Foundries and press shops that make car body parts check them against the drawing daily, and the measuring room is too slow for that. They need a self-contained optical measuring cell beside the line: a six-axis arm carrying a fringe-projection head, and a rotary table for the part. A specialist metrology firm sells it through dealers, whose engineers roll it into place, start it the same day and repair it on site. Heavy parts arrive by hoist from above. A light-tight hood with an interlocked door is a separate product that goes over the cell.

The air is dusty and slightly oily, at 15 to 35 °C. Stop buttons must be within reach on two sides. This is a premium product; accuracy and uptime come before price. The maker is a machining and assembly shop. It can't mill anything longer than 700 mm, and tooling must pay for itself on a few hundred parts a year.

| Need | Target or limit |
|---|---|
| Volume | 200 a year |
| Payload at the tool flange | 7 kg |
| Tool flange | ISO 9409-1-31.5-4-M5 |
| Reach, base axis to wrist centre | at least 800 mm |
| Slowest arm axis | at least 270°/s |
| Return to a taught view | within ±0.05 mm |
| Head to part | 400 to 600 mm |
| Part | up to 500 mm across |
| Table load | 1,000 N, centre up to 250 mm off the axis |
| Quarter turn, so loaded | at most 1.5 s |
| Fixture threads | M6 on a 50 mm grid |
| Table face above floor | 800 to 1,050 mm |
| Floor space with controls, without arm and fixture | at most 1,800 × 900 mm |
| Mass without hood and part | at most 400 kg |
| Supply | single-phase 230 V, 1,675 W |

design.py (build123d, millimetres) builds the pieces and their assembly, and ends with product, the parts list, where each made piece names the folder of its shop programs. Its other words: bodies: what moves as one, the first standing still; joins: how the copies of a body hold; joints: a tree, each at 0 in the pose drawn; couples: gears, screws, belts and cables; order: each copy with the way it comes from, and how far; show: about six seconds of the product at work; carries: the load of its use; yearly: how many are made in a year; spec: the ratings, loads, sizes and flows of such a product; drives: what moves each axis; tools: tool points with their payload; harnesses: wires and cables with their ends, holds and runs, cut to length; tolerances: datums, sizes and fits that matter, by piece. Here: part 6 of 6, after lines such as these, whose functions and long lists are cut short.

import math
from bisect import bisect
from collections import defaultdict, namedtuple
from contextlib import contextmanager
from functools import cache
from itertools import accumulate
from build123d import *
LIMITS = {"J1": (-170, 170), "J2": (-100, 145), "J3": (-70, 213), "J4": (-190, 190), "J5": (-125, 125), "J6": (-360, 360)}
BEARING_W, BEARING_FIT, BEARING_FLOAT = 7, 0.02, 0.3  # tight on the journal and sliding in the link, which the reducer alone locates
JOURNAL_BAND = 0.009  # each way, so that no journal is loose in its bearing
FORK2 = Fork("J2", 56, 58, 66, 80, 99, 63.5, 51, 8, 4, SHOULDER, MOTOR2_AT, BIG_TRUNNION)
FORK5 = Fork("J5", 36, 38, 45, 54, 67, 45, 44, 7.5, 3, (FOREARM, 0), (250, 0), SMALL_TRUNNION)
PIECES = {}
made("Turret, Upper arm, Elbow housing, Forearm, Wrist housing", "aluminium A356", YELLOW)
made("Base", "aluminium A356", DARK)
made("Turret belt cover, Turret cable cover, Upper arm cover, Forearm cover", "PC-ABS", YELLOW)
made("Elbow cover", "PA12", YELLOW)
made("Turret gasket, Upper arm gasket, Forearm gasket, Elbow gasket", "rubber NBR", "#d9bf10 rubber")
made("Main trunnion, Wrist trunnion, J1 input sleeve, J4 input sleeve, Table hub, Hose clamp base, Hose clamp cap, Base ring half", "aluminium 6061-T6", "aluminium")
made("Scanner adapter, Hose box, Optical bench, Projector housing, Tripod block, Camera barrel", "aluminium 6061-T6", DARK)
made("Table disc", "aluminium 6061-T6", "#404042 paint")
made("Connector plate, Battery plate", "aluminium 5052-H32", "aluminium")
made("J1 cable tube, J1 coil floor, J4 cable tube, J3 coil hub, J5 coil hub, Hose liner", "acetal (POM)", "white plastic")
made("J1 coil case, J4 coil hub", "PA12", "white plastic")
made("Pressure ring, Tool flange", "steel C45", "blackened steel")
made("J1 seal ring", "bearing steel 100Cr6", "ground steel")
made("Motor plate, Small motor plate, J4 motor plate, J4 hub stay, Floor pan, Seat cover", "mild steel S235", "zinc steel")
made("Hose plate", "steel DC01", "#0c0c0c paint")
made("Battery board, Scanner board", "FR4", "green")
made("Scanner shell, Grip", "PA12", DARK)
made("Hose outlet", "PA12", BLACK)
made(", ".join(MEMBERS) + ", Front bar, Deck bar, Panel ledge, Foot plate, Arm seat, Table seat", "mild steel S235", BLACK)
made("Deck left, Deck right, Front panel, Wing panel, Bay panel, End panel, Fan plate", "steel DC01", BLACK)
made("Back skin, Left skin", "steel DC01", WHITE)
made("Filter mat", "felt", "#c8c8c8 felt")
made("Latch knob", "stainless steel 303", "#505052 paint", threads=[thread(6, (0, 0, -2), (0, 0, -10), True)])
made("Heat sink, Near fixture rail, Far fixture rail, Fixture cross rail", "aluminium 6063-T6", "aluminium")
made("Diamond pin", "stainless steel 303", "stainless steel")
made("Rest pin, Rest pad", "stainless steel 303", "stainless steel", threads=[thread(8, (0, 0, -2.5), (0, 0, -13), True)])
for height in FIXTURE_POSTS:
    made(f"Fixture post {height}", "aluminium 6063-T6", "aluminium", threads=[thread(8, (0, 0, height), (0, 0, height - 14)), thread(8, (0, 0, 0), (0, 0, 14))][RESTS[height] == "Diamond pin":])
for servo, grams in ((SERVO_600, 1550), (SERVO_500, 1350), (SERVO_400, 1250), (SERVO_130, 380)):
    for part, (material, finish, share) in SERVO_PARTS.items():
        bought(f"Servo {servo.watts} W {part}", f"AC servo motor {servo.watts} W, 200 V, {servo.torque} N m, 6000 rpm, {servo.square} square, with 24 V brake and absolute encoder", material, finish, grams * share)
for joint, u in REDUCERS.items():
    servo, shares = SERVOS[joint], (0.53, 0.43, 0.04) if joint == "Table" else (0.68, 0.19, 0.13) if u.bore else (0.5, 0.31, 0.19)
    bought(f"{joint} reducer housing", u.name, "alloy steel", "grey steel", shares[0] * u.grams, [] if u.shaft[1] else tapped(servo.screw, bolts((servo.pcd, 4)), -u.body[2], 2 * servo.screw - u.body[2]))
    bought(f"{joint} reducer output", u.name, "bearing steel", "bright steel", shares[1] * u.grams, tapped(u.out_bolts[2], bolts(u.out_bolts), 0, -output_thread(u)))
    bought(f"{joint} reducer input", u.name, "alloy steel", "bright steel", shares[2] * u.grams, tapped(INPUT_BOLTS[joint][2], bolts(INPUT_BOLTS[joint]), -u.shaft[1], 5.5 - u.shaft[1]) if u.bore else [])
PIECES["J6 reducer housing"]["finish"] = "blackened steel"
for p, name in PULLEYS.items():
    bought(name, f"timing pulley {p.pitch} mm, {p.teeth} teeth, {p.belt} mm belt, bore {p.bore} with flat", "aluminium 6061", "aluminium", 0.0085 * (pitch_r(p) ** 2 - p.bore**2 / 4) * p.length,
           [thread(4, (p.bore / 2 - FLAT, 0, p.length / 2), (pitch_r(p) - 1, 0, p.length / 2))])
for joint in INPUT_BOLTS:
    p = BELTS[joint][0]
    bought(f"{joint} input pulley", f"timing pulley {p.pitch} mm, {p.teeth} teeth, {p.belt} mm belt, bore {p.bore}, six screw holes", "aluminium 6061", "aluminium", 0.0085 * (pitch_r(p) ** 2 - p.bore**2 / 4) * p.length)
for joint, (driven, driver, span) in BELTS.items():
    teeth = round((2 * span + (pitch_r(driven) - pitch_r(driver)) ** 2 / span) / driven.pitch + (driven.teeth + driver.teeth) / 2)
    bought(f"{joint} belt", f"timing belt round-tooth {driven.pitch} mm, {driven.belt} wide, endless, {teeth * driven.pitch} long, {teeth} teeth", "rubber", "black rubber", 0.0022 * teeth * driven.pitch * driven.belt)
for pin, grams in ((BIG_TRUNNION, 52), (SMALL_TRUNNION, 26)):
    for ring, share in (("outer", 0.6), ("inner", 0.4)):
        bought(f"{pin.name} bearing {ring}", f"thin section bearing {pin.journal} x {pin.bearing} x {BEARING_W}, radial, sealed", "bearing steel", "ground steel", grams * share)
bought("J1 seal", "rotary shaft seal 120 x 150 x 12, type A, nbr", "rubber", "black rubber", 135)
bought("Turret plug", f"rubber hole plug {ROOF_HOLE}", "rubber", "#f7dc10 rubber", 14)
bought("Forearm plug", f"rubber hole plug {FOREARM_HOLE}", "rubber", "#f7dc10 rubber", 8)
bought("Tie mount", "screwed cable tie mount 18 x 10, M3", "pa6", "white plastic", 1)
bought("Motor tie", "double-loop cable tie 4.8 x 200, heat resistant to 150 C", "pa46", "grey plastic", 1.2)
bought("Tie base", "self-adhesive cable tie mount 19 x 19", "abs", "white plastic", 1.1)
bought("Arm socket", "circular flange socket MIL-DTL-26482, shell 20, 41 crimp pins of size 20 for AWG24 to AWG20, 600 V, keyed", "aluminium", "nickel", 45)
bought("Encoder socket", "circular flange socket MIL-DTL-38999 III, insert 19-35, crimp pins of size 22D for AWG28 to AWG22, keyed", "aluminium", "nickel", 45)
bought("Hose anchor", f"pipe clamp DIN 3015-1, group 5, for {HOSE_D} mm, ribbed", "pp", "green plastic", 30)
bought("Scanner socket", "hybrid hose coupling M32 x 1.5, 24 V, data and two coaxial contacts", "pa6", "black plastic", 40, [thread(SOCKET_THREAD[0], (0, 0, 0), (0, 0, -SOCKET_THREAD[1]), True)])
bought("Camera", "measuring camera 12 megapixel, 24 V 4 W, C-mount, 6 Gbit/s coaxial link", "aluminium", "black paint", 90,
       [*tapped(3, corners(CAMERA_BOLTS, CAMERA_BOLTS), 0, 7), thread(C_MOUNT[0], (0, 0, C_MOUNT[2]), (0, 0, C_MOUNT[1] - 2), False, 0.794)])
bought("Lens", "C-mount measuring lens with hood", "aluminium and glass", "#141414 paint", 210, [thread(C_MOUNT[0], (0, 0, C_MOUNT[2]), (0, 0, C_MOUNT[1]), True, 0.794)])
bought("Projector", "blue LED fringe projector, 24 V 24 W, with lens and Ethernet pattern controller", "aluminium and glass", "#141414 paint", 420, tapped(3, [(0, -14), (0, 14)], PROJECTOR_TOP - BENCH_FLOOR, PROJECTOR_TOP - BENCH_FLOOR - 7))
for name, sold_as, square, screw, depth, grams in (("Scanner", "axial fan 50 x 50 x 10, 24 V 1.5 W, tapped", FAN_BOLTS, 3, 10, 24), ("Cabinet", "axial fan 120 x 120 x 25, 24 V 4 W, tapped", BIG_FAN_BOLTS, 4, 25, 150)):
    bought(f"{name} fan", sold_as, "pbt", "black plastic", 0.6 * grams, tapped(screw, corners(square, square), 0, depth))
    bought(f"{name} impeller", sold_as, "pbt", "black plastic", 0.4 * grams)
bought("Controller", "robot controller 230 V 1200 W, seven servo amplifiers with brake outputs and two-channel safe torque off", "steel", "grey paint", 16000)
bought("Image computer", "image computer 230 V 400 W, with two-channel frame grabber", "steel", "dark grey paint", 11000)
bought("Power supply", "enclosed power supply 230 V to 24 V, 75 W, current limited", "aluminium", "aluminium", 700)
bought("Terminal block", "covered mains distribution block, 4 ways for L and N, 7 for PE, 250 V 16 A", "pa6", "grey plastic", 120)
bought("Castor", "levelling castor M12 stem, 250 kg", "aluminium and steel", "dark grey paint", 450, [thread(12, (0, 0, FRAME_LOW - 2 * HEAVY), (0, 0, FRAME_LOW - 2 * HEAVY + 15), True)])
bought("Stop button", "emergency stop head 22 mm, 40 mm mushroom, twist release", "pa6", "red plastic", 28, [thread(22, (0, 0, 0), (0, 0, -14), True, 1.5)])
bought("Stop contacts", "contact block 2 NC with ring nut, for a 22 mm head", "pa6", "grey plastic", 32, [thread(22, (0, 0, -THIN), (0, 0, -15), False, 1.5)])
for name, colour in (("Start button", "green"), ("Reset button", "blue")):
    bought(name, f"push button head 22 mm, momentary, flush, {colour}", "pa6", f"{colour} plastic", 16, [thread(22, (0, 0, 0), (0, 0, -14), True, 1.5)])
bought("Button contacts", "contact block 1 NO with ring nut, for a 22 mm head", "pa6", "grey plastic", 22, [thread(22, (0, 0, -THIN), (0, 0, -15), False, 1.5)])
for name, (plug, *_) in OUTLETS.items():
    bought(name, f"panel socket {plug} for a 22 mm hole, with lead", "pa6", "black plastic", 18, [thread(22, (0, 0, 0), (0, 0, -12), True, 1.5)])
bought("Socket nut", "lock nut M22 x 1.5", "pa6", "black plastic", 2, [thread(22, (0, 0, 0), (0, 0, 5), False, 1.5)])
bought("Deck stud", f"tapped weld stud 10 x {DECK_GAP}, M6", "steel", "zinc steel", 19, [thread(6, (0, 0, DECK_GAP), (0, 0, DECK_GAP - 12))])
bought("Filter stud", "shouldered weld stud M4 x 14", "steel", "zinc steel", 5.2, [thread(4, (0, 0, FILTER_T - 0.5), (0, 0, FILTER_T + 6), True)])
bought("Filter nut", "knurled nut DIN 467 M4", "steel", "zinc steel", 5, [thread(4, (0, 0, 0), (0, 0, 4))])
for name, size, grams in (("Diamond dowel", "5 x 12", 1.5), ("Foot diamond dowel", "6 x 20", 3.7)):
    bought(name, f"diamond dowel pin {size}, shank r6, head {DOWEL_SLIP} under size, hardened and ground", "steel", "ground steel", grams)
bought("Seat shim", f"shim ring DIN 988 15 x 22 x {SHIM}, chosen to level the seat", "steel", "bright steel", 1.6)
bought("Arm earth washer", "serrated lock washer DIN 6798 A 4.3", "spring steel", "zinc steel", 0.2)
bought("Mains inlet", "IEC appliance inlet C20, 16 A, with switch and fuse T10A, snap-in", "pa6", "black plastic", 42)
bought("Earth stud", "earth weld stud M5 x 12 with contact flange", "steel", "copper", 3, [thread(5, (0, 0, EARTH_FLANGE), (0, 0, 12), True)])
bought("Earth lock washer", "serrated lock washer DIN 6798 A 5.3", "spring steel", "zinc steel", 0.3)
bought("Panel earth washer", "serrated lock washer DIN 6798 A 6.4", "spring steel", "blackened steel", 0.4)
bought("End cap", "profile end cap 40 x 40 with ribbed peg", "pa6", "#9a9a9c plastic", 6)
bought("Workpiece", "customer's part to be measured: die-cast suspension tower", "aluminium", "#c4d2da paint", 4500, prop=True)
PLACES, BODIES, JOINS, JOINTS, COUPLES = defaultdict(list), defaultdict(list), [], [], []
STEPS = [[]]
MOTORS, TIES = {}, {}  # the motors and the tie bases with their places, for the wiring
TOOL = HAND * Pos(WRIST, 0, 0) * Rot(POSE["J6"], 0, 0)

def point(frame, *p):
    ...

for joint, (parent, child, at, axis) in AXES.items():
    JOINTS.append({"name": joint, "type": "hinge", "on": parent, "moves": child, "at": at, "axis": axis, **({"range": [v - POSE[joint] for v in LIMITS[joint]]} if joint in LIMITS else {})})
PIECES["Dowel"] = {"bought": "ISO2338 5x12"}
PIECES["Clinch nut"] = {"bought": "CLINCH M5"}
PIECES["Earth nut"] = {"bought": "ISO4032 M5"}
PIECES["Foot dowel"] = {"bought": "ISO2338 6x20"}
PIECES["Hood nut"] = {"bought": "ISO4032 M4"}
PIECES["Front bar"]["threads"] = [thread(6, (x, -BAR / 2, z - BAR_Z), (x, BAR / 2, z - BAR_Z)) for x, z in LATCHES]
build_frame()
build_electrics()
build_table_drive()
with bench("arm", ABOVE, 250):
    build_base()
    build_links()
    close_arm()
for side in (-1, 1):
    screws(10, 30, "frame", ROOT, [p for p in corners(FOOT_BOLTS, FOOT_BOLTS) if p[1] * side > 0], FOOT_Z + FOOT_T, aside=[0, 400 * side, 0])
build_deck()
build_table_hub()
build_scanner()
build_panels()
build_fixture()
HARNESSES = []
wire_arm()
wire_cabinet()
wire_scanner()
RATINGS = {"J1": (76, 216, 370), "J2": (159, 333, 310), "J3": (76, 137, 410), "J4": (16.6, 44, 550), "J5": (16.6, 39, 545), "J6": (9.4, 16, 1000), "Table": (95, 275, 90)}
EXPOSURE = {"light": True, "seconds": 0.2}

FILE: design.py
product = {
    "name": "Optical measuring cell with six-axis arm and rotary table",
    "yearly": 200,
    "pieces": PIECES,
    "bodies": dict(BODIES),
    "joins": JOINS,
    "joints": JOINTS,
    "couples": COUPLES,
    "drives": [{"joint": joint, "by": list(MOTORS[joint][:2]), "rated": rated, "peak": peak, "speed": speed, "brake": True} for joint, (rated, peak, speed) in RATINGS.items()],
    "tools": [{"on": "Tool flange-1", "at": point(TOOL, 0, 0, 0), "payload_kg": 7}],  # the 4.7 kg of scanner, adapter and hose box are part of it
    "harnesses": HARNESSES,
    "order": STEPS[0],
    "tolerances": {f"{fork.trunnion.name} trunnion": {"features": [{"at": [(fork.trunnion.journal + BEARING_FIT / 2) / 2, 0, fork.floor - fork.side + BEARING_W / 2], "size": [-JOURNAL_BAND, JOURNAL_BAND]}]}
                   for fork in (FORK2, FORK5)},
    "carries": [{"on": ["Table disc-1"], "newtons": 1000}],
    "show": [
        {"move": {"J1": -45, "J2": 13, "J3": 11, "J5": -1, "J6": 11}, "seconds": 0.9},
        EXPOSURE,
        {"move": {"Table": 120, "J1": -36, "J2": 15, "J3": 18, "J4": 29, "J5": -15, "J6": -12}, "seconds": 2},
        EXPOSURE,
        {"move": {"Table": 240, "J1": -39, "J2": -10, "J3": -25, "J4": 0, "J5": 26, "J6": 0}, "seconds": 2},
        EXPOSURE,
        {"move": {"Table": 300, "J1": -33, "J2": -25, "J3": -48, "J5": 51}, "seconds": 2},
        EXPOSURE,
        {"move": {"Table": 360, "J1": -24, "J2": 17, "J3": 13, "J4": 4, "J5": -4, "J6": -32}, "seconds": 2},
        EXPOSURE,
        {"move": dict.fromkeys(LIMITS, 0), "seconds": 0.8},
    ],
    "spec": {"grams": 350000, "volts": 230, "watts": 1675, "mates": [["Tool flange-1", "PCD 31.5"]]},
}
